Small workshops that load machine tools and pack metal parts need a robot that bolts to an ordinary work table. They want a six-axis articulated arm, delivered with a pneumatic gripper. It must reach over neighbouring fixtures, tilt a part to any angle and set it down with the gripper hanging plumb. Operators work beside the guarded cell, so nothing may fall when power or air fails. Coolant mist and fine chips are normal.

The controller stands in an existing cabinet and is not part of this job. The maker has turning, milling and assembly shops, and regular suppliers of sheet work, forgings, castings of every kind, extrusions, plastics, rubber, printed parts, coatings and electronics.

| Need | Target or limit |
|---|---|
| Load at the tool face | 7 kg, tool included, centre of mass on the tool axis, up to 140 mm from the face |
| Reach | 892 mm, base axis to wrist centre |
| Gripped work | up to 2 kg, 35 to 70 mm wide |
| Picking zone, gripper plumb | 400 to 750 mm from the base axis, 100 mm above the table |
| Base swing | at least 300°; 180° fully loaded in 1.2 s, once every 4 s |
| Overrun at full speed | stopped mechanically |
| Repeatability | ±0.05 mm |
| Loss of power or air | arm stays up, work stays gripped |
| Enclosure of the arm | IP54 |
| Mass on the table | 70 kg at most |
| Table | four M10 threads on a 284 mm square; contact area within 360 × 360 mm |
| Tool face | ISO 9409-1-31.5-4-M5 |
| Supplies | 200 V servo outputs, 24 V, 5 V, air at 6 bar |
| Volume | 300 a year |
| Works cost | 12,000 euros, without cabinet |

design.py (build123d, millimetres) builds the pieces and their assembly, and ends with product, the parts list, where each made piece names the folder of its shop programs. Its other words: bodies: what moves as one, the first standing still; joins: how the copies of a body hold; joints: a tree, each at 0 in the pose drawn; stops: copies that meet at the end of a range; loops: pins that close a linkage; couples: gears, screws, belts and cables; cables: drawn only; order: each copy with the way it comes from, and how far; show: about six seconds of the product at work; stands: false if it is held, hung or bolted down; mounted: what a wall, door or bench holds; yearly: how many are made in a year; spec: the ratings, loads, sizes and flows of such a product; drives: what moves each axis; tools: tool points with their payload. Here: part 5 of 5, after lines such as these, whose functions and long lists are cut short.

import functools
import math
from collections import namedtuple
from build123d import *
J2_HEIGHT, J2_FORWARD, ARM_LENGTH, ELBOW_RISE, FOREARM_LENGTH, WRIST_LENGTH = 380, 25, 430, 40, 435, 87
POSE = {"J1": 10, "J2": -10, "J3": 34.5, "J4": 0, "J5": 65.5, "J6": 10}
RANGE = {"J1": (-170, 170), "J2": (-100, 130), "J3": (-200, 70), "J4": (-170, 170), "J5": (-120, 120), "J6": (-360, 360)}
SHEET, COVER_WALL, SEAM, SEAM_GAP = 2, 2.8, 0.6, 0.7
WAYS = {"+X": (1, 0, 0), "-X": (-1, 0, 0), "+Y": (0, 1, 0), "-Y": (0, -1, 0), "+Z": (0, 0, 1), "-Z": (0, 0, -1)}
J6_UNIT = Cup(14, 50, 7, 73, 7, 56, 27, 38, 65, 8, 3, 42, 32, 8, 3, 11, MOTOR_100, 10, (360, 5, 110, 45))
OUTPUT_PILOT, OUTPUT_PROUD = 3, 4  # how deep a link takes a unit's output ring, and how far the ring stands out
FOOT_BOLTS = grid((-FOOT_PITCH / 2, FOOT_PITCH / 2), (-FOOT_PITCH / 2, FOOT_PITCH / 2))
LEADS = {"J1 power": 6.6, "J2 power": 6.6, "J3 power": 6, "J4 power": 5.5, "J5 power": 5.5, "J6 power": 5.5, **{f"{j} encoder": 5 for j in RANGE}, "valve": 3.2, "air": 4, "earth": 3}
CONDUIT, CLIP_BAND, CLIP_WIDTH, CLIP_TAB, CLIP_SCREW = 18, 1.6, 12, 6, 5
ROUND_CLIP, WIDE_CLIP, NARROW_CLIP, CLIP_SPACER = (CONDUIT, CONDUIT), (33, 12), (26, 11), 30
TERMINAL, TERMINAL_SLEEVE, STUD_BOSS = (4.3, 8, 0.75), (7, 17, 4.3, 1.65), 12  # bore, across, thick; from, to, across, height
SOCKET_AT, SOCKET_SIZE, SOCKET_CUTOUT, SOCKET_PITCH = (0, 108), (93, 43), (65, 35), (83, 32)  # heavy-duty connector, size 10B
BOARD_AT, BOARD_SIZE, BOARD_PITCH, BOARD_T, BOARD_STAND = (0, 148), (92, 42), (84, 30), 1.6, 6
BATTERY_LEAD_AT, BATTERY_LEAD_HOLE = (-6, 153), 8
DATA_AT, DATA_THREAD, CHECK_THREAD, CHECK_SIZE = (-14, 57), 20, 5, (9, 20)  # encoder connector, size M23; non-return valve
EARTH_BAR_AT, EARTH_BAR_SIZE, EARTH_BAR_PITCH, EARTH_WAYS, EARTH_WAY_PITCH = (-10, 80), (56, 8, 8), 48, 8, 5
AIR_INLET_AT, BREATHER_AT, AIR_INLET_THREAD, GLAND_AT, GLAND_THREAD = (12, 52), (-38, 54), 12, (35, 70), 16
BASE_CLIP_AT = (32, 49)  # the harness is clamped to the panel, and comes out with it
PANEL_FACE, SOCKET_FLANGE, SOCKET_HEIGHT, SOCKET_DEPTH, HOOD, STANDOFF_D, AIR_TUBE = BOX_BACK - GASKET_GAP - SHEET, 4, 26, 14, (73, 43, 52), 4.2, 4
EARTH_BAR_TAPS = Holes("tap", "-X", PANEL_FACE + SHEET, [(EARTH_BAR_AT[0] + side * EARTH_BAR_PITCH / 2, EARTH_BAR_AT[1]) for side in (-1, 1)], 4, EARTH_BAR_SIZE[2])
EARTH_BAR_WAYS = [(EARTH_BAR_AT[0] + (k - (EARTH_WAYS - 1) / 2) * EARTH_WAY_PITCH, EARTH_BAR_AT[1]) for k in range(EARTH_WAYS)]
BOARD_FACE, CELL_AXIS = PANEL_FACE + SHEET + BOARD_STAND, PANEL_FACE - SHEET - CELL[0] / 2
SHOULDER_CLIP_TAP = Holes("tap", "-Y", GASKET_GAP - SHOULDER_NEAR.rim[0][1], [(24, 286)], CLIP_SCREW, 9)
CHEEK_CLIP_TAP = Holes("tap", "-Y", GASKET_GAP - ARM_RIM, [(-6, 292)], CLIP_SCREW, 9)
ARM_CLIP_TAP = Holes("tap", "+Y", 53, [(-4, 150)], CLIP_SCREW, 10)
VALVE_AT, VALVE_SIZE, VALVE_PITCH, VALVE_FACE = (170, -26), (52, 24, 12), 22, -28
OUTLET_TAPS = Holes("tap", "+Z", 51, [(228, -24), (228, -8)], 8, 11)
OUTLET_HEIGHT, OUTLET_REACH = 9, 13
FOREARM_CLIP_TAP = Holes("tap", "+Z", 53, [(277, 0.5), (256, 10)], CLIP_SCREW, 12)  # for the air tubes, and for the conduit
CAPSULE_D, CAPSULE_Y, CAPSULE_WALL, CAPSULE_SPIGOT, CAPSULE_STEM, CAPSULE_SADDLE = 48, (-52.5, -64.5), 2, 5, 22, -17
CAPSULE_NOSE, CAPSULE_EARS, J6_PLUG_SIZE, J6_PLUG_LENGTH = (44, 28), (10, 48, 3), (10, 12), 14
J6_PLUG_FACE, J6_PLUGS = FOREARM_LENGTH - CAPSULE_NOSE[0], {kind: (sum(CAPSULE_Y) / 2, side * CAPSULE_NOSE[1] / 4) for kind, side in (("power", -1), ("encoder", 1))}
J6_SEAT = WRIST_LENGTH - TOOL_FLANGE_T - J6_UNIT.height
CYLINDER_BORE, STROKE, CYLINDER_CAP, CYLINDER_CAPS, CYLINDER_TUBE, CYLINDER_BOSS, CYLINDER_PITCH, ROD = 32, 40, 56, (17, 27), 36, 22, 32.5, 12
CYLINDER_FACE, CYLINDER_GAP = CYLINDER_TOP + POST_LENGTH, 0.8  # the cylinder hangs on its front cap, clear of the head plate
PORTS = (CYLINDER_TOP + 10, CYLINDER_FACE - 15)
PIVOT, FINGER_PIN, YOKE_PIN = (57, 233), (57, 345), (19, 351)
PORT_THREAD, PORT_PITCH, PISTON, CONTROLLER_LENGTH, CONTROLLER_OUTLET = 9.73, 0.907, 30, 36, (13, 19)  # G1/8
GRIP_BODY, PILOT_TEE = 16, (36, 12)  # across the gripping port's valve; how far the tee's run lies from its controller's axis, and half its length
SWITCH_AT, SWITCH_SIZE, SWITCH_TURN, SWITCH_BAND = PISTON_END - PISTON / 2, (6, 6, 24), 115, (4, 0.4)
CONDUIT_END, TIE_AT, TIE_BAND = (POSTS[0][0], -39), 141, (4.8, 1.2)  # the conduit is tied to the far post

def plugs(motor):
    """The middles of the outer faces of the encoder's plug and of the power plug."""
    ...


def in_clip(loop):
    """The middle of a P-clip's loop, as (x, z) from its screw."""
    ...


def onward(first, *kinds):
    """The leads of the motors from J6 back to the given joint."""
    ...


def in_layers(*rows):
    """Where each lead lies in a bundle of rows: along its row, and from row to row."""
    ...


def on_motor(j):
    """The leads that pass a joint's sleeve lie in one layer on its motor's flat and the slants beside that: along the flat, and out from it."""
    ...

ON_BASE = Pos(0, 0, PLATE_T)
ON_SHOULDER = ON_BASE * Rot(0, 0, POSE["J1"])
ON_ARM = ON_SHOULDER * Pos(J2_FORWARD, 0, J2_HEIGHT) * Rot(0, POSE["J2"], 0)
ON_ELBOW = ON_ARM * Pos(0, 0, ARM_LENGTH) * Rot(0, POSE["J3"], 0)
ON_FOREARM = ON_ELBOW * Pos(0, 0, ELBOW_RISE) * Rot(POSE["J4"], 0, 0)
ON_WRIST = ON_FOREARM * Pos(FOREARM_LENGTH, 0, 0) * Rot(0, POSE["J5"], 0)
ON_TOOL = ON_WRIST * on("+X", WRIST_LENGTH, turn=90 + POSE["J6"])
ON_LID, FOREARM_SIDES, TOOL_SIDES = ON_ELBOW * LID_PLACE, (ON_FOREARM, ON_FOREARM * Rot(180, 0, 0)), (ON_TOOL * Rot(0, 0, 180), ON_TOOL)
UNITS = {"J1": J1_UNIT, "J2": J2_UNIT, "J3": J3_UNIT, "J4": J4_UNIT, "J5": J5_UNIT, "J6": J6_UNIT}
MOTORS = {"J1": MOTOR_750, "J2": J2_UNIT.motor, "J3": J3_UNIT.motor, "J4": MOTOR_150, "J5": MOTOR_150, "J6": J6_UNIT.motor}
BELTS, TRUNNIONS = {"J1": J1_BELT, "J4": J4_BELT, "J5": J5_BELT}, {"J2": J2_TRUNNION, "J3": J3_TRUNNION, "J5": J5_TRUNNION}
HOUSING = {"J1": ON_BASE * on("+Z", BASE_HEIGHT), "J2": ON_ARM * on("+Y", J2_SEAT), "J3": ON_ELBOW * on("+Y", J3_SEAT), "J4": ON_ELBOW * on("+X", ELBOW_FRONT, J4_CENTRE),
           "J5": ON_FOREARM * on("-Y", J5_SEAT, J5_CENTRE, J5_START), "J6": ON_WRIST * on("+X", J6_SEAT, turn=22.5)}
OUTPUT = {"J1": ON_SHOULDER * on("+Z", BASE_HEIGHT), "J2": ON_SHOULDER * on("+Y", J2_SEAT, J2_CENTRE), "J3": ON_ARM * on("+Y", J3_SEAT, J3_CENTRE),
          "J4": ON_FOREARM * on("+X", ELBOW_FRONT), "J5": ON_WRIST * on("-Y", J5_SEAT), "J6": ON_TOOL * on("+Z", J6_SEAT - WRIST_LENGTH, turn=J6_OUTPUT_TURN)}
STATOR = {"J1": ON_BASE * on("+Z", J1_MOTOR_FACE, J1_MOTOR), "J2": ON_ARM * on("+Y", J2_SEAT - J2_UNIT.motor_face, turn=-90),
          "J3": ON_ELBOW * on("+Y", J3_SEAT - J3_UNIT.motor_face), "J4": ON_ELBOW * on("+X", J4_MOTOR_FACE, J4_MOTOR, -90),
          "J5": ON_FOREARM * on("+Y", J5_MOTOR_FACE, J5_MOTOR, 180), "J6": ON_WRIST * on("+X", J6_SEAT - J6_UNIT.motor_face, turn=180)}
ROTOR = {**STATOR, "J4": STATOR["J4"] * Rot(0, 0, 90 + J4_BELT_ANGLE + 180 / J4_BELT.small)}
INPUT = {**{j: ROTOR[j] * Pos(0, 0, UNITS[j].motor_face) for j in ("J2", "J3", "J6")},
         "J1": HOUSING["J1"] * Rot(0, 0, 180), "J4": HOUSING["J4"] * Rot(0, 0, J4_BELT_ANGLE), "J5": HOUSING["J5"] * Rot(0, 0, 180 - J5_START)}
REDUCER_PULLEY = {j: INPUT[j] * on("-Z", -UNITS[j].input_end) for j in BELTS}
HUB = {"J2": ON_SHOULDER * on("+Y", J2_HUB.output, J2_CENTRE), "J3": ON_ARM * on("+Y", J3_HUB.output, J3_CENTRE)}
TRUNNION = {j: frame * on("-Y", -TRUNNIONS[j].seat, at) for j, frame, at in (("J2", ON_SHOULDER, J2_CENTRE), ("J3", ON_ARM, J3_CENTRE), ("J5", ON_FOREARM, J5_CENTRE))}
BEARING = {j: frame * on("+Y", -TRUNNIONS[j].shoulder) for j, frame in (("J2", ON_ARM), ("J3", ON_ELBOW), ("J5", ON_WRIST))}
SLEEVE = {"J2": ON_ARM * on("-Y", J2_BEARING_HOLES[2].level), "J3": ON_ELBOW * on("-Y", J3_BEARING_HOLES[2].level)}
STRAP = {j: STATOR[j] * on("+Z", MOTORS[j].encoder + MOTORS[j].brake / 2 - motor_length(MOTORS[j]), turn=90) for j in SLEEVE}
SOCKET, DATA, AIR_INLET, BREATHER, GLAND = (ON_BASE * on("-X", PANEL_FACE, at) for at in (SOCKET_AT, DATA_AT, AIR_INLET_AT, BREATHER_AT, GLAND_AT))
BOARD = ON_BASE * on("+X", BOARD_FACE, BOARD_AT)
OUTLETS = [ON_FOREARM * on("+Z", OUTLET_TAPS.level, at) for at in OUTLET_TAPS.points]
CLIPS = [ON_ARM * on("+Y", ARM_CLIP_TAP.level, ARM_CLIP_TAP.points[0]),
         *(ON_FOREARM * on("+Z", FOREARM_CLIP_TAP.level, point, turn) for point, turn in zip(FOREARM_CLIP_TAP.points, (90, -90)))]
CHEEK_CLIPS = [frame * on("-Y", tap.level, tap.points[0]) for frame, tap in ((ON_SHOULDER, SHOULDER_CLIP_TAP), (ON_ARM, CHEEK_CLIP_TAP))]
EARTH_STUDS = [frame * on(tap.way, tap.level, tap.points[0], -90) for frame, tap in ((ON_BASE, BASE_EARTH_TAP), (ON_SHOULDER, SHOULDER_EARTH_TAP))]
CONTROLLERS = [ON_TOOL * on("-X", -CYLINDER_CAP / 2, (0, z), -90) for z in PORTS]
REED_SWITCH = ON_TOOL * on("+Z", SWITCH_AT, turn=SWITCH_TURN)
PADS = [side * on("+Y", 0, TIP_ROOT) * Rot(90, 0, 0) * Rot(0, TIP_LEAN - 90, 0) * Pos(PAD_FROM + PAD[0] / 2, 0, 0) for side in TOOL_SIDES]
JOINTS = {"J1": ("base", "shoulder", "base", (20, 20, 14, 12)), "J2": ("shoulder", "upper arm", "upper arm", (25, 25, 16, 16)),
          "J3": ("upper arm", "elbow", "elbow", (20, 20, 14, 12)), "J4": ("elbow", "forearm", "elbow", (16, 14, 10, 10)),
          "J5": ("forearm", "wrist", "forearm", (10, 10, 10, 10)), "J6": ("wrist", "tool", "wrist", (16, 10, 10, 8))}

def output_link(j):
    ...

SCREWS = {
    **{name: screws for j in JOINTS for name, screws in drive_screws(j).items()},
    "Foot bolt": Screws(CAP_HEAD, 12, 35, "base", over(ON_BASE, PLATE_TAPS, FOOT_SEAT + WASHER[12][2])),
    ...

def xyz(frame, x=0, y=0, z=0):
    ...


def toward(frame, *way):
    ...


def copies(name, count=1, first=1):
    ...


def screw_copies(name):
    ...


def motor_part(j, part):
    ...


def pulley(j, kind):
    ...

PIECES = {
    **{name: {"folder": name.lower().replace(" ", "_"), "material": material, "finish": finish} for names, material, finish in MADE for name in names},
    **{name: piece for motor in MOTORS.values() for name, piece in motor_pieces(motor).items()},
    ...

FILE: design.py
BODIES = {
    "base": [],
    "shoulder": ["Shoulder-1", "Shoulder near gasket-1", "Shoulder near cover-1", "Shoulder far gasket-1", "Shoulder far cover-1", "J1 cable tube-1", "Shoulder plug-1",
                 "Zero plate-1", "J2 hub-1", "Hub plug-1", "Shoulder clip-1", "Earth terminal-2"],
    "upper arm": ["Upper arm-1", "Arm gasket-1", "Arm far gasket-1", "Arm near cover-1", "Arm far cover-1", "J2 O-ring-1", "J2 motor O-ring-1", "J3 hub-1", "Hub plug-2",
                  "Conduit clip-1", "Cheek clip-1", "J2 sleeve ring-1", "J2 cable sleeve-1", "J2 harness strap-1"],
    "elbow": ["Elbow housing-1", "Lid gasket-1", "Elbow lid-1", "Cap gasket-1", "Elbow cap-1", "J3 O-ring-1", "J3 motor O-ring-1", "J4 motor bracket-1", "J4 belt-1",
              *copies("Slot washer", 2), "J3 sleeve ring-1", "J3 cable sleeve-1", "J3 harness strap-1"],
    "forearm": ["Forearm-1", *(c for name in ("Short gasket", "Short cover", "Long gasket", "Long cover", "Air outlet") for c in copies(name, 2)), "J4 cable tube-1",
                "Forearm plug-1", "J5 motor plate-1", "J5 belt-1", "Valve-1", *copies("Conduit clip", 2, 2), "Tie mount-1", *copies("Slot washer", 4, 3),
                "J4 harness strap-1", "J5 capsule housing-1", "J6 lead plug-1", "J6 encoder plug-1"],
    "wrist": ["Wrist housing-1", "J6 adapter-1", "J6 O-ring-1", "J6 motor O-ring-1", "J6 index-1", "J5 capsule rotor-1"],
    "tool": ["Tool flange-1", "Flange dowel-1", "Tool dowel-1", "Gripper stem-1", "Head plate-1", *copies("Post", 4), "Cylinder plate-1", "Crossbar-1", "Cylinder-1", "Reed switch-1", "Switch band-1",
             "Head dowel-1", "Conduit tie-1", "Speed controller-1", "Grip controller-1", "Pilot tee-1", *(c for name in ("Clevis", "Pivot pin", "E-clip") for c in copies(name, 2))],
    "yoke": ["Yoke-1", "Piston rod-1", "Floating joint-1", *copies("Lock nut", 2), *copies("Pivot bush", 2, 5)],
    **{f"{side} finger": [f"Finger-{n}", f"Finger pad-{n}", f"Pivot bush-{n}", f"Pivot bush-{n + 2}"] for n, side in ((1, "left"), (2, "right"))},
    **{f"{side} links": [*copies("Link", 2, 2 * n - 1), *(f"{name}-{n + k}" for name in ("Pivot pin", "E-clip") for k in (2, 4))] for n, side in ((1, "left"), (2, "right"))},
    **{f"{j} rotor": [motor_part(j, "Rotor"), pulley(j, "motor") if j in BELTS else f"{j} wave generator-1"] for j in JOINTS},
    **{f"{j} input": [f"{j} wave generator-1", pulley(j, "reducer")] for j in BELTS},
}
for j, (before, after, carrier, _) in JOINTS.items():
    BODIES[carrier] += [*(motor_part(j, part) for part in ("Stator", "Brake", "Encoder")), f"{j} circular spline-1", f"{j} crossed rollers-1"]
    BODIES[output_link(j)] += [f"{j} flexspline-1"]
    if j in TRUNNIONS:
        BODIES[before] += [f"{j} trunnion-1", f"{j} bearing inner ring-1"]
        BODIES[after] += [f"{j} bearing outer ring-1"]
for name, row in SCREWS.items():
    BODIES[row.body] += screw_copies(name)

AXES = {"J1": (ON_SHOULDER, (0, 0, 1)), "J2": (ON_ARM, (0, 1, 0)), "J3": (ON_ELBOW, (0, 1, 0)), "J4": (ON_FOREARM, (1, 0, 0)), "J5": (ON_WRIST, (0, 1, 0)), "J6": (ON_TOOL, (0, 0, 1))}
# At the joint: rated and peak N m, which the reducer or the motor limits, and degrees a second.
RATINGS = {"J1": (118, 300, 300), "J2": (175, 430, 250), "J3": (76, 178, 320), "J4": (17, 40, 400), "J5": (17, 39, 400), "J6": (7, 23, 600)}


def hinge(name, parent, moves, place, axis, **more):
    return {"name": name, "type": "hinge", "on": parent, "moves": moves, "at": xyz(place), "axis": axis, **more}


def drive_hinges(j):
    (before, after, carrier, _), axis = JOINTS[j], toward(AXES[j][0], *AXES[j][1])
    return [hinge(j, before, after, OUTPUT[j] * Pos(0, 0, UNITS[j].height - 2 * OUTPUT_PROUD), axis, range=[end - POSE[j] for end in RANGE[j]]),
            hinge(f"{j} rotor", carrier, f"{j} rotor", ROTOR[j], axis), *([hinge(f"{j} input", carrier, f"{j} input", INPUT[j], axis)] if j in BELTS else [])]


def drive_couples(j):
    """A flexspline turns against its wave generator; where the link carries the housing, the link turns with it."""
    ratio = UNITS[j].ratio * (1 if JOINTS[j][2] == JOINTS[j][1] else -1)
    unit = {"follows": f"{j} input" if j in BELTS else f"{j} rotor", "drive": j, "ratio": ratio, "between": [f"{j} wave generator-1", f"{j} flexspline-1"], "unit": True}
    return [unit, *([{"follows": f"{j} rotor", "drive": f"{j} input", "between": [pulley(j, "motor"), pulley(j, "reducer")], "belt": f"{j} belt-1"}] if j in BELTS else [])]


def put(names, frame=None, way="+Z", travel=40):
    names = [names] if isinstance(names, str) else names
    return {"put": names, "from": toward(frame, *WAYS[way]), "travel": travel} if frame else {"put": names}


def moves(frame, *legs):
    return [xyz(Location((0, 0, 0), frame.orientation), *leg) for leg in legs]


def screw_in(*names):
    return [put(screw_copies(name), SCREWS[name].places[0], "+Z", SCREWS[name].length + 2) for name in names]


def group(name, *steps):
    return {"group": name, "steps": list(steps)}


def motor_parts(j):
    return [motor_part(j, part) for part in ("Stator", "Rotor", "Brake", "Encoder")]


def unit_parts(j):
    return [f"{j} {part}-1" for part in ("circular spline", "crossed rollers", "flexspline", "wave generator")]


def bearing_in(j):
    return put([f"{j} bearing outer ring-1", f"{j} bearing inner ring-1"], BEARING[j], "-Z", 25)


def motor_on_plate(j, mount):
    """The endless belt is hung over the motor's pulley on the bench. With the plate slid in, the reducer's pulley enters the slack loop
    by its plain end; then the plate is slid out to tighten the belt, and its screws are done up."""
    return group(f"{j} motor", put(motor_parts(j)), put(mount, STATOR[j]), *screw_in(f"{j} motor screw"), put(pulley(j, "motor"), STATOR[j]), *screw_in(f"{j} set screw"),
                 {"put": [f"{j} belt-1"], "in_place": "wound"})


def pulley_on(j, path=None):
    return [{"put": [pulley(j, "reducer")], "path": path} if path else put(pulley(j, "reducer"), REDUCER_PULLEY[j]), *screw_in(f"{j} pulley screw")]


def unit_in_link(j):
    return [put(f"{j} O-ring-1", HOUSING[j], travel=60), put(unit_parts(j), HOUSING[j], travel=60), *screw_in(f"{j} flange screw"),
            put(f"{j} sleeve ring-1", SLEEVE[j]), bearing_in(j)]


def hang_in_fork(j, name, frame, plug):
    """The link is lowered between the cheeks; hub, trunnion, sleeve and motor follow from the sides."""
    return [put(f"@{name}", frame, travel=220), put(f"{j} hub-1", HUB[j]), *screw_in(f"{j} output screw", f"{j} hub screw"), put(f"{j} trunnion-1", TRUNNION[j], travel=60),
            *screw_in(f"{j} trunnion screw"), put(f"{j} cable sleeve-1", SLEEVE[j], travel=50), put(f"{j} motor O-ring-1", STATOR[j], "-Z", 130),
            put(motor_parts(j), STATOR[j], "-Z", 160), *screw_in(f"{j} motor screw", f"{j} cam screw"), put(plug, HUB[j], travel=20)]


def close(frame, way, gaskets, covers, screws_name):
    return [put(gaskets, frame, way), put(covers, frame, way, 60), *screw_in(screws_name)]


J1_MOTOR_WAY = [[38, 0, 0], [0, 0, -185]]  # to the middle, and out through the bottom
J1_PULLEY_WAY = [[0, 0, -60], [15, 0, 0], [0, 0, -110]]  # round the motor's plugs
# The J4 motor is longer than the lid's window: it goes in tail first, dips under the rear rim, and is swung level onto its ledge.
J4_MOTOR_SWING = {"at": xyz(ON_ELBOW, 77, -17, 77), "axis": toward(ON_ELBOW, 0, -2, -1), "angle": 9}
J4_MOTOR_WAY = moves(ON_ELBOW, (-2, 11, 7), (1, 3, 20), (19, 3, 5), (0, 0, 60))
ORDER = [
    motor_on_plate("J1", "J1 motor plate-1"), motor_on_plate("J4", "J4 motor bracket-1"), motor_on_plate("J5", "J5 motor plate-1"),
    *(group(f"{j} reducer", put(unit_parts(j)), *pulley_on(j)) for j in ("J4", "J5")),
    group("panel", put("Rear panel-1"), put(copies("Standoff", 4), SOCKET), put("Battery holder-1", SOCKET), *screw_in("Battery screw"), put("Earth bar-1", BOARD), *screw_in("Earth bar screw"),
          put(["Connector socket-1", "Connector hood-1", "Encoder connector-1", "Air inlet-1", "Breather-1", "Conduit gland-1"], SOCKET), *screw_in("Socket screw"),
          put([*copies("Socket nut", 4), *copies("Panel nut", 2), "Gland nut-1", "Connector nut-1"], BOARD), put("Non-return valve-1", BOARD),
          put("Encoder board-1", BOARD), *screw_in("Board screw"), put("Clip spacer-1", BOARD), *screw_in("Base clip screw"), put("Base clip-1", BOARD), put("Clip nut-1", BOARD)),
    # The J1 drive is built into the base on the bench, with its open bottom turned up.
    group("base", put("Base-1"), {"put": ["@J1 motor"], "path": J1_MOTOR_WAY}, put(copies("Plate washer", 4), ON_BASE, "-Z", 140), *screw_in("J1 plate screw"),
          put(unit_parts("J1"), ON_BASE, travel=70), *screw_in("J1 flange screw"), *pulley_on("J1", J1_PULLEY_WAY),
          *close(ON_BASE, "-Z", "Bottom gasket-1", "Bottom cover-1", "Bottom screw")),
    group("upper arm", put("Upper arm-1"), *unit_in_link("J2")),
    group("elbow", put("Elbow housing-1"), {"put": ["@J4 motor"], "turn": J4_MOTOR_SWING, "path": J4_MOTOR_WAY}, put(copies("Slot washer", 2), ON_ELBOW), *screw_in("J4 bracket screw"),
          put("@J4 reducer", ON_ELBOW, "+X", 60), *screw_in("J4 flange screw"), *unit_in_link("J3")),
    group("wrist", put("Wrist housing-1"), bearing_in("J5")),
    group("J6 motor", put(motor_parts("J6")), put("J6 motor O-ring-1", STATOR["J6"]), put("J6 adapter-1", STATOR["J6"]), *screw_in("J6 motor screw")),
    group("flange", put("Tool flange-1"), put("Flange dowel-1", ON_TOOL, "-Z")),
    group("stem", put("Gripper stem-1"), put("Tool dowel-1", ON_TOOL, "-Z"), put("Head dowel-1", ON_TOOL)),
    group("cage", put("Head plate-1"), put(copies("Post", 4), ON_TOOL), *screw_in("Upper post screw")),
    group("cylinder", put(["Cylinder-1", "Piston rod-1"]), put("Cylinder plate-1", ON_TOOL, travel=110), *screw_in("Cylinder screw"),
          put("Reed switch-1", REED_SWITCH, "+X"), {"put": ["Switch band-1"], "in_place": "wound"}),
    group("crossbar", put("Crossbar-1"), put(copies("Clevis", 2), ON_TOOL), *screw_in("Clevis screw")),
    *(group(f"finger {n}", put(f"Finger-{n}"), put([f"Pivot bush-{n}", f"Pivot bush-{n + 2}"], ON_TOOL, "+Y")) for n in (1, 2)),
    group("yoke", put("Yoke-1"), put(copies("Pivot bush", 2, 5), ON_TOOL, "+Y")),

    put("Mounting plate-1"), put(copies("Foot dowel", 2), ON_BASE), put("@base", ON_BASE),
    *({"put": [washer], "path": [[0, 0, 12], [0, math.copysign(80, y), 0]]} for washer, (_, y) in zip(copies("Foot washer", 4), FOOT_BOLTS)), *screw_in("Foot bolt"),
    put(["Stop pin-1", "Zero pin-1"], ON_BASE, travel=60), put("Stop buffer-1", ON_BASE), put("Rating plate-1", ON_BASE, "-Y"),
    put("Shoulder-1", ON_BASE), *screw_in("J1 output screw"), put("J1 cable tube-1", ON_BASE, travel=140), *screw_in("J1 tube screw"), put("Shoulder plug-1", ON_BASE),
    *hang_in_fork("J2", "upper arm", ON_ARM, "Hub plug-1"), *hang_in_fork("J3", "elbow", ON_ARM, "Hub plug-2"),
    put("Forearm-1", ON_FOREARM, "+X"), *screw_in("J4 output screw"), put("J4 cable tube-1", ON_FOREARM, "+X", 310), *screw_in("J4 tube screw"), put("Forearm plug-1", ON_FOREARM, "+X"),
    put("Valve-1", ON_FOREARM, "-Y", 60), *screw_in("Valve screw"), put(copies("Air outlet", 2), ON_FOREARM),
    put("@wrist", ON_FOREARM, "+X", 110), put("@J5 reducer", ON_FOREARM, "+Y"), *screw_in("J5 flange screw", "J5 output screw"),
    put("J5 trunnion-1", TRUNNION["J5"]), *screw_in("J5 trunnion screw"), put("@J5 motor", ON_FOREARM, "+Y", 130), put(copies("Slot washer", 4, 3), ON_FOREARM, "+Y"),
    *screw_in("J5 plate screw"), put("@J6 motor", ON_TOOL, travel=120), put("J6 O-ring-1", ON_TOOL), put(unit_parts("J6"), ON_TOOL), *screw_in("J6 flange screw", "J6 cam screw"),
    put("@flange", ON_TOOL), *screw_in("J6 output screw"), put(["J5 capsule housing-1", "J5 capsule rotor-1"], ON_FOREARM, "-Y"), *screw_in("J5 capsule screw"),
    put(["J6 lead plug-1", "J6 encoder plug-1"], ON_FOREARM, "-X", 8),
    *({"put": [f"{j} harness strap-1"], "in_place": "tied"} for j in ("J2", "J3", "J4")),
    put("Earth terminal-1", EARTH_STUDS[0]), put("Earth terminal-2", EARTH_STUDS[1]), *screw_in("Base earth screw", "Shoulder earth screw"),
    put("Shoulder clip-1", CHEEK_CLIPS[0]), put("Cheek clip-1", CHEEK_CLIPS[1]), *screw_in("Shoulder clip screw", "Cheek clip screw"),
    *close(ON_BASE, "-X", "Panel gasket-1", "@panel", "Panel screw"), *close(ON_BASE, "-X", "Battery-1", "Battery lid-1", "Battery lid screw"),
    *close(ON_SHOULDER, "-Y", "Shoulder near gasket-1", "Shoulder near cover-1", "Shoulder near screw"),
    *close(ON_SHOULDER, "+Y", "Shoulder far gasket-1", "Shoulder far cover-1", "Shoulder far screw"),
    *close(ON_ARM, "-Y", "Arm gasket-1", "Arm near cover-1", "Arm near screw"), *close(ON_ARM, "+Y", "Arm far gasket-1", "Arm far cover-1", "Arm far screw"),
    *close(ON_LID, "+Z", "Lid gasket-1", "Elbow lid-1", "Lid screw"), *close(ON_ELBOW, "-X", "Cap gasket-1", "Elbow cap-1", "Elbow cap screw"),
    *close(ON_FOREARM, "-Y", ["Short gasket-1", "Long gasket-1"], ["Short cover-1", "Long cover-1"], "Forearm near screw"),
    *close(ON_FOREARM, "+Y", ["Short gasket-2", "Long gasket-2"], ["Short cover-2", "Long cover-2"], "Forearm far screw"),
    put("Conduit clip-1", CLIPS[0]), put(copies("Conduit clip", 2, 2), CLIPS[1]), *screw_in("Arm clip screw", "Forearm clip screw"), put("Tie mount-1", ON_FOREARM, "-Y"),
    put("Zero plate-1", ON_SHOULDER, "+X"), put("J6 index-1", ON_WRIST, "+Y"),
    put("@stem", ON_TOOL), *screw_in("Stem screw"), put("@cage", ON_TOOL), *screw_in("Head screw"),
    put("@cylinder", ON_TOOL, travel=140), *screw_in("Lower post screw"), put("@crossbar", ON_TOOL, travel=100), *screw_in("Crossbar screw"),
    put(["Speed controller-1", "Grip controller-1"], ON_TOOL, "-X"), put("Pilot tee-1", ON_TOOL, "-Y"),
    *(put(name, ON_TOOL) for name in ("Lock nut-1", "Floating joint-1", "Lock nut-2", "@yoke")),
    put("@finger 1", ON_TOOL, "-X"), put("@finger 2", ON_TOOL, "+X"), *(put(name, place, travel=20) for name, place in zip(copies("Finger pad", 2), PADS)),
    put(["Link-2", "Link-3"], ON_TOOL, "-Y"), put(["Link-1", "Link-4"], ON_TOOL, "+Y"),
    put(copies("Pivot pin", 6), ON_TOOL, "+Y"), put(copies("E-clip", 6), ON_TOOL, "-X", 9), {"put": ["Conduit tie-1"], "in_place": "tied"},
]

# Electrics. The controller, with its six amplifiers and the two-channel stop circuit that cuts their supply, stands in its own cabinet.
#   Motor rail, 3 x 200 V from one fused amplifier each, through the power connector and the motor's power lead:
#     J1, J2: 4.4 A, 13 A peak, 0.75 mm2, on 16 A contacts;  J3: 2.8 A, 8.4 A peak, 0.5 mm2;  J4, J5: 1.3 A, 3.9 A peak, 0.25 mm2;
#     J6: 1 A, 3 A peak, 0.25 mm2; these four on 10 A contacts. All leads are torsion cable for 105 degrees C.
#   24 V, 3 A from the controller: six brake outputs (0.3 to 0.45 A, two cores of each power lead; the brakes close when it drops),
#     two outputs for the valve's coils (45 mA, valve lead) and the reed switch's input (10 mA, sensor lead in the conduit).
#   5 V, 1 A from the controller: through the encoder connector, the signal cable and the encoder board to six encoders (115 mA each);
#     a twisted pair in each encoder lead takes its position to its amplifier.
#   3.6 V from the battery: through the battery lead, a diode and a resistor on the board to the encoders' turn counters (0.6 mA in all,
#     19 months switched off). The cell is changed with the controller on, under its own lid; the panel stays shut.
#   Earth: the power connector's two earth terminals go to the base's stud and to the earth bar. The bar takes a wire to the shoulder's
#     stud and the earth core of each power lead, which earths a motor and its link.
#   Power connector: 6 of 8 poles for the phases of J1 and J2; 12 for those of J3 to J6; 17 for the brakes (12), valve (3) and reed switch (2).
#   Encoder connector: 14 of 17 poles, 12 for data and 2 for 5 V. An encoder's socket has, from pin 1: 5 V, 0 V, 0 V, battery, screen, data +, data -.
#     The board's screen ring joins the screens, through the metal standoffs, to the panel, and through the signal cable's screen to the connector's shell.
#   J6's circuits cross J5 in the twist capsule, power and encoder on flat cables and plugs of their own; the screen has a pole in it.
#   The harness is made and tested on the rear panel. Its free ends carry crimped contacts, and are fed through the rear window and
#     the joints one by one; the plugs' shells go on at the motors. A lead is changed the same way, with the arm left on its plate.
#   Air, 6 bar: inlet, non-return valve, supply tube, valve, two outlets, two tubes in the conduit, speed controllers, cylinder. Without current
#     the valve stays as it is, and without supply the shut-in air holds the work. It exhausts into the arm, and out through the breather.
#     If a tube is torn, the non-return valve at the gripping port holds the work; pressure at the other port opens it, through the tee and the pilot tube.
# The conduit is clipped to upper arm and forearm and tied to the gripper; it is slit where the tubes enter. Its arch over the elbow is the slack
# for all of J3 and J4; its bow beside the wrist, which the tubes share, is the slack for all of J5 and a turn of J6 each way
LINK_FRAMES = {"base": ON_BASE, "shoulder": ON_SHOULDER, "upper arm": ON_ARM, "elbow": ON_ELBOW, "forearm": ON_FOREARM, "wrist": ON_WRIST, "tool": ON_TOOL}
BEND, NONE = 3.3, (0, 0, 0)  # a bend's radius in diameters
SIGNAL_CABLE, SENSOR_CABLE, SWITCH_LEAD, BATTERY_LEAD, CORE = 6.5, 4.2, 2.5, 1, 1.8
# How the leads lie: in two rows in a clamp, in three in a tube, in one in a sleeve. They fill 32% of the J1 tube and 47% of the J4 tube.
IN_ROWS = {j: in_layers(["valve", *onward(j, "power")], ["air", *onward(j, "encoder")]) for j in ("J2", "J3", "J5")}
AT_PANEL = in_layers(["valve", *onward("J2", "power")], ["air", *onward("J2", "encoder"), "earth"])
IN_J1_TUBE = in_layers(["air", "valve", "earth"], onward("J2", "power"), onward("J2", "encoder"))
IN_J4_TUBE = in_layers(["air", "valve"], onward("J5", "power"), onward("J5", "encoder"))
IN_SLEEVE, PAIR = {j: on_motor(j) for j in SLEEVE}, {j: in_layers([f"{j} encoder", f"{j} power"]) for j in JOINTS}
J2_FLAT, J3_FLAT = (-MOTORS[j].frame / 2 for j in SLEEVE)
PANEL_X, PANEL_Z = PANEL_FACE + SHEET + CLIP_SPACER + in_clip(WIDE_CLIP)[1], BASE_CLIP_AT[1] - in_clip(WIDE_CLIP)[0]
(NECK_X, NECK_Y), (CHEEK_X, CHEEK_Y) = ((tap.points[0][0] + in_clip(loop)[0], tap.level - in_clip(loop)[1]) for tap, loop in ((SHOULDER_CLIP_TAP, WIDE_CLIP), (CHEEK_CLIP_TAP, NARROW_CLIP)))


def part_of(lay, *leads):
    return {lead: lay[lead] for lead in leads}


# The harness's corners: link, place, the leads that pass it, the direction of their rows, and that from row to row
Corner = namedtuple("Corner", "link place lay across through", defaults=[NONE, NONE])
HARNESS = [
    # In the base the harness and J1's own leads lie in loops, with which the panel comes out by 150.
    Corner("base", (-126, -56, 74), PAIR["J1"], (0, 0.2, -1)), Corner("base", (50, -58, 56), PAIR["J1"], (1, 0, -1.3)), Corner("base", (45, -62, 104), PAIR["J1"], (1, 0, 1)),
    Corner("base", (PANEL_X, 0, PANEL_Z), AT_PANEL, (0, -1, -1), (1, -0.7, 0)), Corner("base", (PANEL_X, 64, PANEL_Z), AT_PANEL, (0, 0, -1), (1, -1.2, 0)),
    Corner("base", (70, 44, 78), AT_PANEL, (0, 0, -1), (-1, -1, 0)), Corner("base", (70, -11, 100), AT_PANEL, (0.3, 0.5, -1.6), (-1.6, 1.3, 1.6)),
    Corner("base", (0, 0, 47), IN_J1_TUBE, (0, 1, 0), (1, 0, 1)), Corner("base", (0, 0, 150), IN_J1_TUBE, (0, 1, 0), (1, 0, 0)),
    Corner("shoulder", (0, 0, 195), IN_J1_TUBE, (0.8, 0.6, 0), (0.6, -0.8, 0)), Corner("shoulder", (0, 0, 255), IN_J1_TUBE, (1, 0, 0), (0, -1, -1.2)),
    Corner("shoulder", (NECK_X, NECK_Y, 261), IN_ROWS["J2"], (1, 0, 0), (0, -1, -1.5)),
    # After each cheek's clamp comes a loop that J2 or J3 draws out. In the sleeve a strap holds every lead to the motor;
    # that motor's own two go round it inside the link and come back to its plugs.
    Corner("shoulder", (NECK_X, NECK_Y, 298), IN_ROWS["J2"], (1, 0, 0.6), (0, -1, -0.1)),
    Corner("shoulder", (-28, -86, 306), IN_ROWS["J2"], (-0.3, -1.2, -0.4), (-0.6, 0.2, -1.4)),
    Corner("shoulder", (-43, -90, 376), IN_ROWS["J2"], (-0.2, -0.3, -0.5), (-1.2, -1.5, -1)),
    Corner("shoulder", (10, -108, 346), IN_ROWS["J2"], (0.9, 0.2, -1.7), (-1, 0.2, -1.8)),
    Corner("upper arm", (0, -93, J2_FLAT), IN_SLEEVE["J2"], (1, -0.1, 0), (0, 0.4, -1)),
    Corner("upper arm", (0, -2, J2_FLAT), part_of(IN_SLEEVE["J2"], *PAIR["J2"]), (1, -0.4, 0), (0, 0, -1)),
    Corner("upper arm", (50, -4, -17), PAIR["J2"], (0.1, -1.2, 0)), Corner("upper arm", (49, -4, 43), PAIR["J2"], (0, -1, 0)),
    Corner("upper arm", (0, -5, J2_FLAT), part_of(IN_SLEEVE["J2"], *IN_ROWS["J3"]), (1, 1.1, 0), (0, -0.2, -1)),
    Corner("upper arm", (-56, -7, -44), IN_ROWS["J3"], (0, 1, -0.3), (1.1, -0.4, 1.2)), Corner("upper arm", (-50, -9, 59), IN_ROWS["J3"], (0, 1, 0), (1, 0, 0)),

    Corner("upper arm", (-38, -8, 130), IN_ROWS["J3"], (0.7, 0.7, 0), (0.7, -0.7, 0)), Corner("upper arm", (CHEEK_X, -4, 213), IN_ROWS["J3"], (1, 0, 0), (0, -1, -0.5)),
    Corner("upper arm", (CHEEK_X, CHEEK_Y, 268), IN_ROWS["J3"], (1, 0, 0), (0, -1, -0.5)), Corner("upper arm", (CHEEK_X, CHEEK_Y, 315), IN_ROWS["J3"], (1, 0, -0.9), (0, -1, 0)),
    Corner("upper arm", (16, -91, 344), IN_ROWS["J3"], (1.6, -0.9, 0.5), (-1.4, -1.4, -1.1)), Corner("upper arm", (-39, -89, 387), IN_ROWS["J3"], (0, -0.9, 0), (-1.6, -0.7, 0)),
    Corner("elbow", (-42, -96, -21), IN_ROWS["J3"], (1.6, -0.8, -0.3), (-1.7, 1.7, -0.2)),
    Corner("elbow", (J3_FLAT, -84, 0), IN_SLEEVE["J3"], (0, 0.7, -1), (-1, 1.6, 0)),
    Corner("elbow", (J3_FLAT, -6, 0), part_of(IN_SLEEVE["J3"], *PAIR["J3"]), (0, -0.5, -1), (-1, 0, 0)),
    Corner("elbow", (-11, 5, -44), PAIR["J3"], (0.2, -1.1, 0.1)), Corner("elbow", (35, -9, -40), PAIR["J3"], (-0.1, -1.1, 0.1)),
    Corner("elbow", (J3_FLAT, -14, 0), part_of(IN_SLEEVE["J3"], *PAIR["J4"]), (0, 0.6, -1), (-1, 0, 0)),
    Corner("elbow", (J3_FLAT, -25, 0), part_of(IN_SLEEVE["J3"], *IN_J4_TUBE), (0, 0.9, -1), (-1, -0.5, 0)),
    Corner("elbow", (-32, -5, 45), IN_ROWS["J5"], (-0.8, 1.4, 0.8), (-0.7, -0.9, 0.6)),
    Corner("elbow", (47, 0, ELBOW_RISE), IN_J4_TUBE, (0, 1, 0), (0, 0, 1)), Corner("forearm", (154, 0, 0), IN_J4_TUBE, (0.5, 1, 0), (0.6, 0, 1)),
    Corner("forearm", (205, 1, 6), PAIR["J5"], (-1.5, -0.5, -1)),
    Corner("forearm", (207, -4, -5), PAIR["J6"], (-0.1, 0.3, -1)), Corner("forearm", (274, -58, -24), PAIR["J6"], (0, 0, -1)), Corner("forearm", (330, -58, -24), PAIR["J6"], (0, 0, -1))]
PLUG_LEAD_IN = {"J1": (60, 60), "J2": (84, 78), "J3": (75, 68), "J4": (11, 13), "J5": (19, 21), "J6": (16, 16)}  # of the encoder's lead and of the power lead
INSERT_FACE, BOARD_PLUGS = PANEL_FACE + SOCKET_DEPTH, BOARD_FACE + BOARD_T
INSERT = {lead: (-20 + 7 * k, SOCKET_AT[1] + 12) for k, lead in enumerate([*onward("J1", "power")[::-1], "valve"])}
ENCODER_SOCKETS = {j: (-16 + 10 * k, -9) for k, j in enumerate(JOINTS)}  # low on the board, so that the plugs' wires pass under the stop's boss
SIGNAL_SOCKET, BATTERY_SOCKET = (-31, -1), (-37.5, 0)
VALVE_PORTS = {name: (VALVE_AT[0] + x, VALVE_FACE - VALVE_SIZE[2] / 2, VALVE_AT[1] + VALVE_SIZE[1] / 2) for name, x in (("coil", -2), ("P", 6), ("A", 14), ("B", 22))}
IN_CLIP = (ARM_CLIP_TAP.points[0][0] + in_clip(ROUND_CLIP)[0], ARM_CLIP_TAP.level + in_clip(ROUND_CLIP)[1])
ON_ROOF, BOW_START = (FOREARM_CLIP_TAP.points[1][1] - in_clip(ROUND_CLIP)[0], FOREARM_CLIP_TAP.level + in_clip(ROUND_CLIP)[1]), 251
CONDUIT_CORNERS = [("base", (-400, *GLAND_AT)), ("base", (-400, 80, 322)), ("base", (-235, 85, 316)), ("base", (-84, 72, 258)), ("upper arm", (-112, 76, 48)),
                   ("upper arm", (IN_CLIP[0], 74, 92)), ("upper arm", (*IN_CLIP, 136)), ("upper arm", (*IN_CLIP, 205)), ("upper arm", (-60, 230, 295)), ("upper arm", (-40, 230, 505)),
                   ("forearm", (35, 92, 140)), ("forearm", (138, 66, 127)), *(("forearm", (x, *ON_ROOF)) for x in (222, BOW_START))]
CONDUIT_BOW = [*(("forearm", (x, *ON_ROOF)) for x in (BOW_START, 385)), ("forearm", (305, 225, 75)), ("forearm", (296, 262, -20)), ("tool", (-50, -66, 79)),
               ("tool", (*CONDUIT_END, 115)), ("tool", (*CONDUIT_END, TIE_AT + 6))]


def at(link, place, frame=None):
    return link, ((frame or LINK_FRAMES[link]) * Pos(*place)).position


def cable(d, finish, corners, bend=BEND):
    """A cable along straight runs, with a round bend at each corner."""
    runs = [b - a for (_, a), (_, b) in zip(corners, corners[1:])]
    halves = [math.radians(a.get_angle(b)) / 2 for a, b in zip(runs, runs[1:])]
    wanted = [0, *(bend * d * math.tan(half) for half in halves), 0]
    room = [min(1, 0.98 * run.length / (a + b + 1e-6)) for run, a, b in zip(runs, wanted, wanted[1:])]
    points = [(*corners[0], runs[0])]
    for k, half in enumerate(halves):
        (link, corner), a, b, reach = corners[k + 1], runs[k].normalized(), runs[k + 1].normalized(), wanted[k + 1] * min(room[k:k + 2])
        middle = (link, corner + (b - a) * (reach / (2 + 2 * math.cos(half))), a + b)
        points += [(link, corner - a * reach, a), middle, (link, corner + b * reach, b)] if reach > 1.5 else [middle]
    points.append((*corners[-1], runs[-1]))
    return {"d": d, "finish": finish, "through": [[link, [round(v, 2) for v in place], [round(v, 3) for v in way.normalized()]] for link, place, way in points]}


def in_harness(lead):
    """The corners of one lead."""
    return [at(link, Vector(place) + Vector(across) * lay[lead][0] + Vector(through) * lay[lead][1]) for link, place, lay, across, through in HARNESS if lead in lay]


def in_base(*places):
    return [at("base", place) for place in places]


def off_panel(x, y, z, out):
    return in_base((x, y, z), (x + out, y, z))


def off_board(socket, out=35):
    return off_panel(BOARD_PLUGS, BOARD_AT[0] + socket[0], BOARD_AT[1] + socket[1], out)


def off_insert(lead):
    return off_panel(INSERT_FACE, *INSERT[lead], 23)


def into_plug(j, power):
    """The last run of a lead to its keyed plug. Those of the large motors lead along the frame, toward the shaft; J6's sits in the capsule."""
    motor, run = MOTORS[j], PLUG_LEAD_IN[j][power]
    x, y, z = plugs(motor)[power]
    if j == "J6":
        return [at("forearm", (J6_PLUG_FACE - J6_PLUG_LENGTH - out, *J6_PLUGS["power" if power else "encoder"])) for out in (run, 0)]
    return [at(JOINTS[j][2], (x + out, y, z) if j in ("J4", "J5") else (x - motor.plug / 2, y, z + motor.encoder / 2 + out), STATOR[j]) for out in (run, 0)]


def flying_lead(power):
    """The J6 motor's own lead, from its side to the capsule's rotor; both turn with the wrist."""
    (x, y, z), side, middle = plugs(MOTORS["J6"])[power], 1 if power else -1, J6_UNIT.motor_face - J6_SEAT
    return [at("wrist", (x - 3, side * out, along), STATOR["J6"]) for out, along in ((2 * abs(y) - 0.5, z + 1.5), (31, z + 1.5), (31, middle), (CAPSULE_STEM / 2, middle))]


def into_valve(port, out=15):
    x, y, z = VALVE_PORTS[port]
    return [at("forearm", (x, y, z + out)), at("forearm", (x, y, z))]


def off_earth_bar(way, out):
    return off_panel(EARTH_BAR_TAPS.level + EARTH_BAR_SIZE[2], *EARTH_BAR_WAYS[way], out)


def off_earth_terminal(side):
    return off_panel(INSERT_FACE, side * 28, SOCKET_AT[1] - 5, 12)


def into_stud(link, stud):
    _, end, _, high = TERMINAL_SLEEVE
    return [at(link, (end + out, 0, high), stud) for out in (20, 0)]


def earth_core(j, way):
    """From the stripped end of a power lead to its clamp."""
    lead = f"{j} power"
    y, z = INSERT[lead]
    return [*in_base(*((INSERT_FACE + 3, y, z - down) for down in (LEADS[lead] / 2, 12))), *off_earth_bar(way, 7)[::-1]]


def motor_lead(j, power):
    lead, finish = (f"{j} power", "orange plastic") if power else (f"{j} encoder", "green plastic")
    runs = [[*(off_insert(lead) if power else off_board(ENCODER_SOCKETS[j])), *in_harness(lead), *into_plug(j, power)], *[flying_lead(power)] * (j == "J6")]
    return [cable(LEADS[lead], finish, corners) for corners in runs]


def spliced(*runs):
    """One cable from runs that end where the next begins."""
    return {**runs[0], "through": runs[0]["through"] + [point for run in runs[1:] for point in run["through"][1:]]}


BOW = cable(CONDUIT, "black plastic", [at(*corner) for corner in CONDUIT_BOW])


def into_controller(controller, side=-1):
    """The last run of a tube to a speed controller; side 1 is the pilot's port."""
    return [at("tool", (0, side * (CONTROLLER_OUTLET[1] + out), CONTROLLER_OUTLET[0]), controller) for out in (17, 0)]


def off_tee(side):
    """An end of the pilot tee's run: -1 for the tube from the valve, 1 for the pilot tube."""
    return at("tool", (0, -PILOT_TEE[0], CONTROLLER_OUTLET[0] + side * PILOT_TEE[1]), CONTROLLERS[0])


def gripper_tube(port, outlet, across, beyond_tie, end):
    """From the valve to an outlet, and from there through the clip and the conduit's bow to its end at the cylinder."""
    inside_forearm = [*into_valve(port)[::-1], at("forearm", (0, 0, -OUTLET_TAPS.depth - 15), outlet), at("forearm", (0, 0, -OUTLET_TAPS.depth), outlet)]
    link, slit, way = BOW["through"][3]
    on_roof = [*(at("forearm", (x, 0, OUTLET_HEIGHT), outlet) for x in (OUTLET_REACH, 22)), *(at("forearm", (x, across, 60)) for x in (266, 298)),
               (link, Vector(slit) - Vector(way) * 45), (link, Vector(slit))]
    on_gripper = [at(*CONDUIT_BOW[-1]), *(at("tool", corner) for corner in beyond_tie), *end]
    inner, first, last = (cable(AIR_TUBE, "black plastic", corners) for corners in (inside_forearm, on_roof, on_gripper))
    return [inner, spliced(first, {"through": BOW["through"][3:]}, last)]


EARTH, UNDER_BOARD, OVER_BOARD = "#b8c81e plastic", PANEL_FACE + SHEET + BOARD_STAND / 2, BOARD_AT[1] + BOARD_SIZE[1] / 2 + 3
CABLES = [
    *(lead for power in (1, 0) for j in JOINTS for lead in motor_lead(j, power)),
    cable(LEADS["valve"], "grey plastic", [*off_insert("valve"), *in_harness("valve"), *into_valve("coil", 22)]),
    cable(LEADS["air"], "blue plastic", [*off_panel(PANEL_FACE + 10 + CHECK_SIZE[1], *AIR_INLET_AT, 17), *in_base((-115, 2, 70)), *in_harness("air"), *into_valve("P", 15)]),
    cable(SIGNAL_CABLE, "grey plastic", [*off_board(SIGNAL_SOCKET, 21), *in_base((-138, -30, 99)), *off_panel(PANEL_FACE + 10, *DATA_AT, 21)[::-1]]),
    cable(BATTERY_LEAD, "red plastic", [*off_board(BATTERY_SOCKET, 8), *off_panel(UNDER_BOARD, BATTERY_SOCKET[0] + 6, OVER_BOARD, 12)[::-1],
                                        *off_panel(PANEL_FACE, *BATTERY_LEAD_AT, UNDER_BOARD - PANEL_FACE)[::-1]]),
    cable(SENSOR_CABLE, "grey plastic", [*off_panel(INSERT_FACE, 29, SOCKET_AT[1] + 4, 14), *off_panel(PANEL_FACE - GLAND_THREAD, *GLAND_AT, 42)[::-1]]),
    spliced(cable(CONDUIT, "black plastic", [at("base", (0, 0, GLAND_THREAD + 2), GLAND), *(at(*corner) for corner in CONDUIT_CORNERS)], 7), BOW),
    cable(SWITCH_LEAD, "black plastic", [at(*CONDUIT_BOW[-1]), at("tool", (*CONDUIT_END, 161)), at("tool", (-46, -24, 151)), at("tool", (-33, 5, 100)), at("tool", (-13, 25, 100)),
                                         *(at("tool", ((CYLINDER_TUBE + SWITCH_SIZE[0]) / 2, 0, -SWITCH_SIZE[2] / 2 - out), REED_SWITCH) for out in (14, 0))]),
    *gripper_tube("A", OUTLETS[0], -18.5, [(*CONDUIT_END, 167), (8, -36, 167), (8, -36, PORTS[0])], [off_tee(-1)]),
    *gripper_tube("B", OUTLETS[1], -13.5, [(*CONDUIT_END, PORTS[1]), (-6, -72, PORTS[1]), (-41, -72, PORTS[1])], into_controller(CONTROLLERS[1])),
    cable(AIR_TUBE, "black plastic", [off_tee(1), at("tool", (-70, -36, PORTS[0])), at("tool", (-70, 36, PORTS[1])), *into_controller(CONTROLLERS[1], 1)]),
    cable(LEADS["earth"], EARTH, [*off_earth_terminal(-1), *in_base((-140, -58, 118), (-50, -66, 124), (-50, -66, 96), (-118, -62, 96)), *into_stud("base", EARTH_STUDS[0])]),
    cable(LEADS["earth"], EARTH, [*off_earth_terminal(1), *off_earth_bar(7, 15)[::-1]]),
    cable(LEADS["earth"], EARTH, [*off_earth_bar(0, 34), *in_harness("earth"), *into_stud("shoulder", EARTH_STUDS[1])]),
    *(cable(CORE, EARTH, earth_core(j, way)) for way, j in enumerate(JOINTS, 1)),
]

PIN_AXIS = toward(ON_TOOL, 0, 1, 0)
product = {
    "name": "Six-axis industrial arm, 7 kg, with pneumatic gripper",
    "yearly": 300,
    "pieces": PIECES,
    "bodies": BODIES,
    "joins": [
        *([copy, "Mounting plate-1", "press"] for copy in copies("Foot dowel", 2)), *([copy, "Rear panel-1", "press"] for copy in copies("Standoff", 4)),
        ["Zero pin-1", "Base-1", "press"], ["Tool dowel-1", "Gripper stem-1", "press"], ["Rating plate-1", "Base-1", "glue"], ["Tie mount-1", "Long cover-1", "glue"],
        ["Zero plate-1", "Shoulder-1", "glue"], ["J6 index-1", "J6 circular spline-1", "glue"], ["Head dowel-1", "Gripper stem-1", "press"],
        ["Flange dowel-1", "Tool flange-1", "press"], ["Stop pin-1", "Base-1", "glue"], *([f"Finger pad-{n}", f"Finger-{n}", "glue"] for n in (1, 2)),
        ["Stop buffer-1", "Stop pin-1", "press"], ["J2 sleeve ring-1", "Upper arm-1", "press"], ["J3 sleeve ring-1", "Elbow housing-1", "press"],
        *([f"{j} cable sleeve-1", f"{j} sleeve ring-1", "press"] for j in SLEEVE),
        *([f"{j} harness strap-1", motor_part(j, "Brake"), "tie"] for j in STRAP), ["J4 harness strap-1", "J4 cable tube-1", "tie"],
        ["Pilot tee-1", "Speed controller-1", "press"], ["Conduit tie-1", "Post-1", "tie"], ["Shoulder plug-1", "Shoulder-1", "press"], ["Forearm plug-1", "Forearm-1", "press"],
        ["Hub plug-1", "J2 hub-1", "press"], ["Hub plug-2", "J3 hub-1", "press"], ["Switch band-1", "Cylinder-1", "clamp"], ["Switch band-1", "Reed switch-1", "clamp"],
        *([f"{j} bearing outer ring-1", link, "press"] for j, link in (("J2", "Upper arm-1"), ("J3", "Elbow housing-1"), ("J5", "Wrist housing-1"))),
        *([f"Pivot pin-{n}", ear, "press"] for n, ear in enumerate(["Clevis-1", "Clevis-2", *["Link-1", "Link-4"] * 2], 1)),
        *([f"Pivot bush-{n}", seat, "press"] for n, seat in enumerate([*copies("Finger", 2) * 2, "Yoke-1", "Yoke-1"], 1)),
        *([f"E-clip-{n}", f"Pivot pin-{n}", "snap"] for n in range(1, 7))],
    "joints": [
        *(joint for j in JOINTS for joint in drive_hinges(j)),
        {"name": "grip", "type": "slide", "on": "tool", "moves": "yoke", "at": xyz(ON_TOOL, z=CYLINDER_FACE), "axis": toward(ON_TOOL, 0, 0, -1), "range": [0, STROKE]},
        *(hinge(f"{side} finger", "tool", f"{side} finger", frame * Pos(PIVOT[0], 0, PIVOT[1]), PIN_AXIS) for side, frame in zip(("left", "right"), TOOL_SIDES)),
        *(hinge(f"{side} links", f"{side} finger", f"{side} links", frame * Pos(FINGER_PIN[0], 0, FINGER_PIN[1]), PIN_AXIS) for side, frame in zip(("left", "right"), TOOL_SIDES))],
    "loops": [{"between": [f"{side} links", "yoke"], "at": xyz(frame, YOKE_PIN[0], 0, YOKE_PIN[1]), "axis": PIN_AXIS} for side, frame in zip(("left", "right"), TOOL_SIDES)],
    "couples": [couple for j in JOINTS for couple in drive_couples(j)],
    # The ranges are the controller's. The shoulder's lug meets the stop's buffer 0.8 degrees beyond each end of J1; the buffer only cushions a jog.
    # Stretched, loaded and at full speed, arm and drive bring 245 J. The pin takes that by bending 27 degrees at 510 N m, with 21 kN on the lug,
    # and stops J1 within 178 degrees. It is then warmed, drawn out and replaced.
    "stops": [{"joint": "grip", "at": end, "between": ["Piston rod-1", "Cylinder-1"]} for end in (0, STROKE)],
    "drives": [*({"joint": j, "by": motor_parts(j)[:2], "rated": rated, "peak": peak, "speed": speed, "brake": True} for j, (rated, peak, speed) in RATINGS.items()),
               {"joint": "grip", "by": ["Cylinder-1", "Piston rod-1"], "rated": 415, "peak": 480, "speed": 200}],
    "tools": [{"on": "Tool flange-1", "at": xyz(ON_TOOL), "payload_kg": 7}],
    "cables": CABLES,
    "order": ORDER,
    "show": [
        {"move": {"J2": 32, "J3": -6, "J5": -26}, "seconds": 1}, {"move": {"grip": STROKE}, "seconds": 0.4}, {"move": {"J2": 0, "J3": -25, "J5": 10}, "seconds": 0.8},
        {"move": {"J1": -75, "J4": 60, "J5": -30, "J6": 90}, "seconds": 1.3}, {"move": {"J2": 32, "J3": -6, "J4": 0, "J5": -26}, "seconds": 1.1},
        {"move": {"grip": 0}, "seconds": 0.4}, {"move": {"J1": 0, "J2": 0, "J3": 0, "J5": 0, "J6": 0}, "seconds": 1.3}],
    "stands": False,
    "mounted": ["Mounting plate-1"],
    "spec": {"grams": 59000, "volts": 200, "mates": [["Tool flange-1", "PCD 31.5"]], "loads": [{"in": "Cylinder-1", "bar": 6}],
             "flows": [{"of": "air", "bar": 6, "in": xyz(outlet, z=1 - OUTLET_TAPS.depth), "out": xyz(outlet, OUTLET_REACH - 1, 0, OUTLET_HEIGHT), "bore": 2.5} for outlet in OUTLETS]},
}
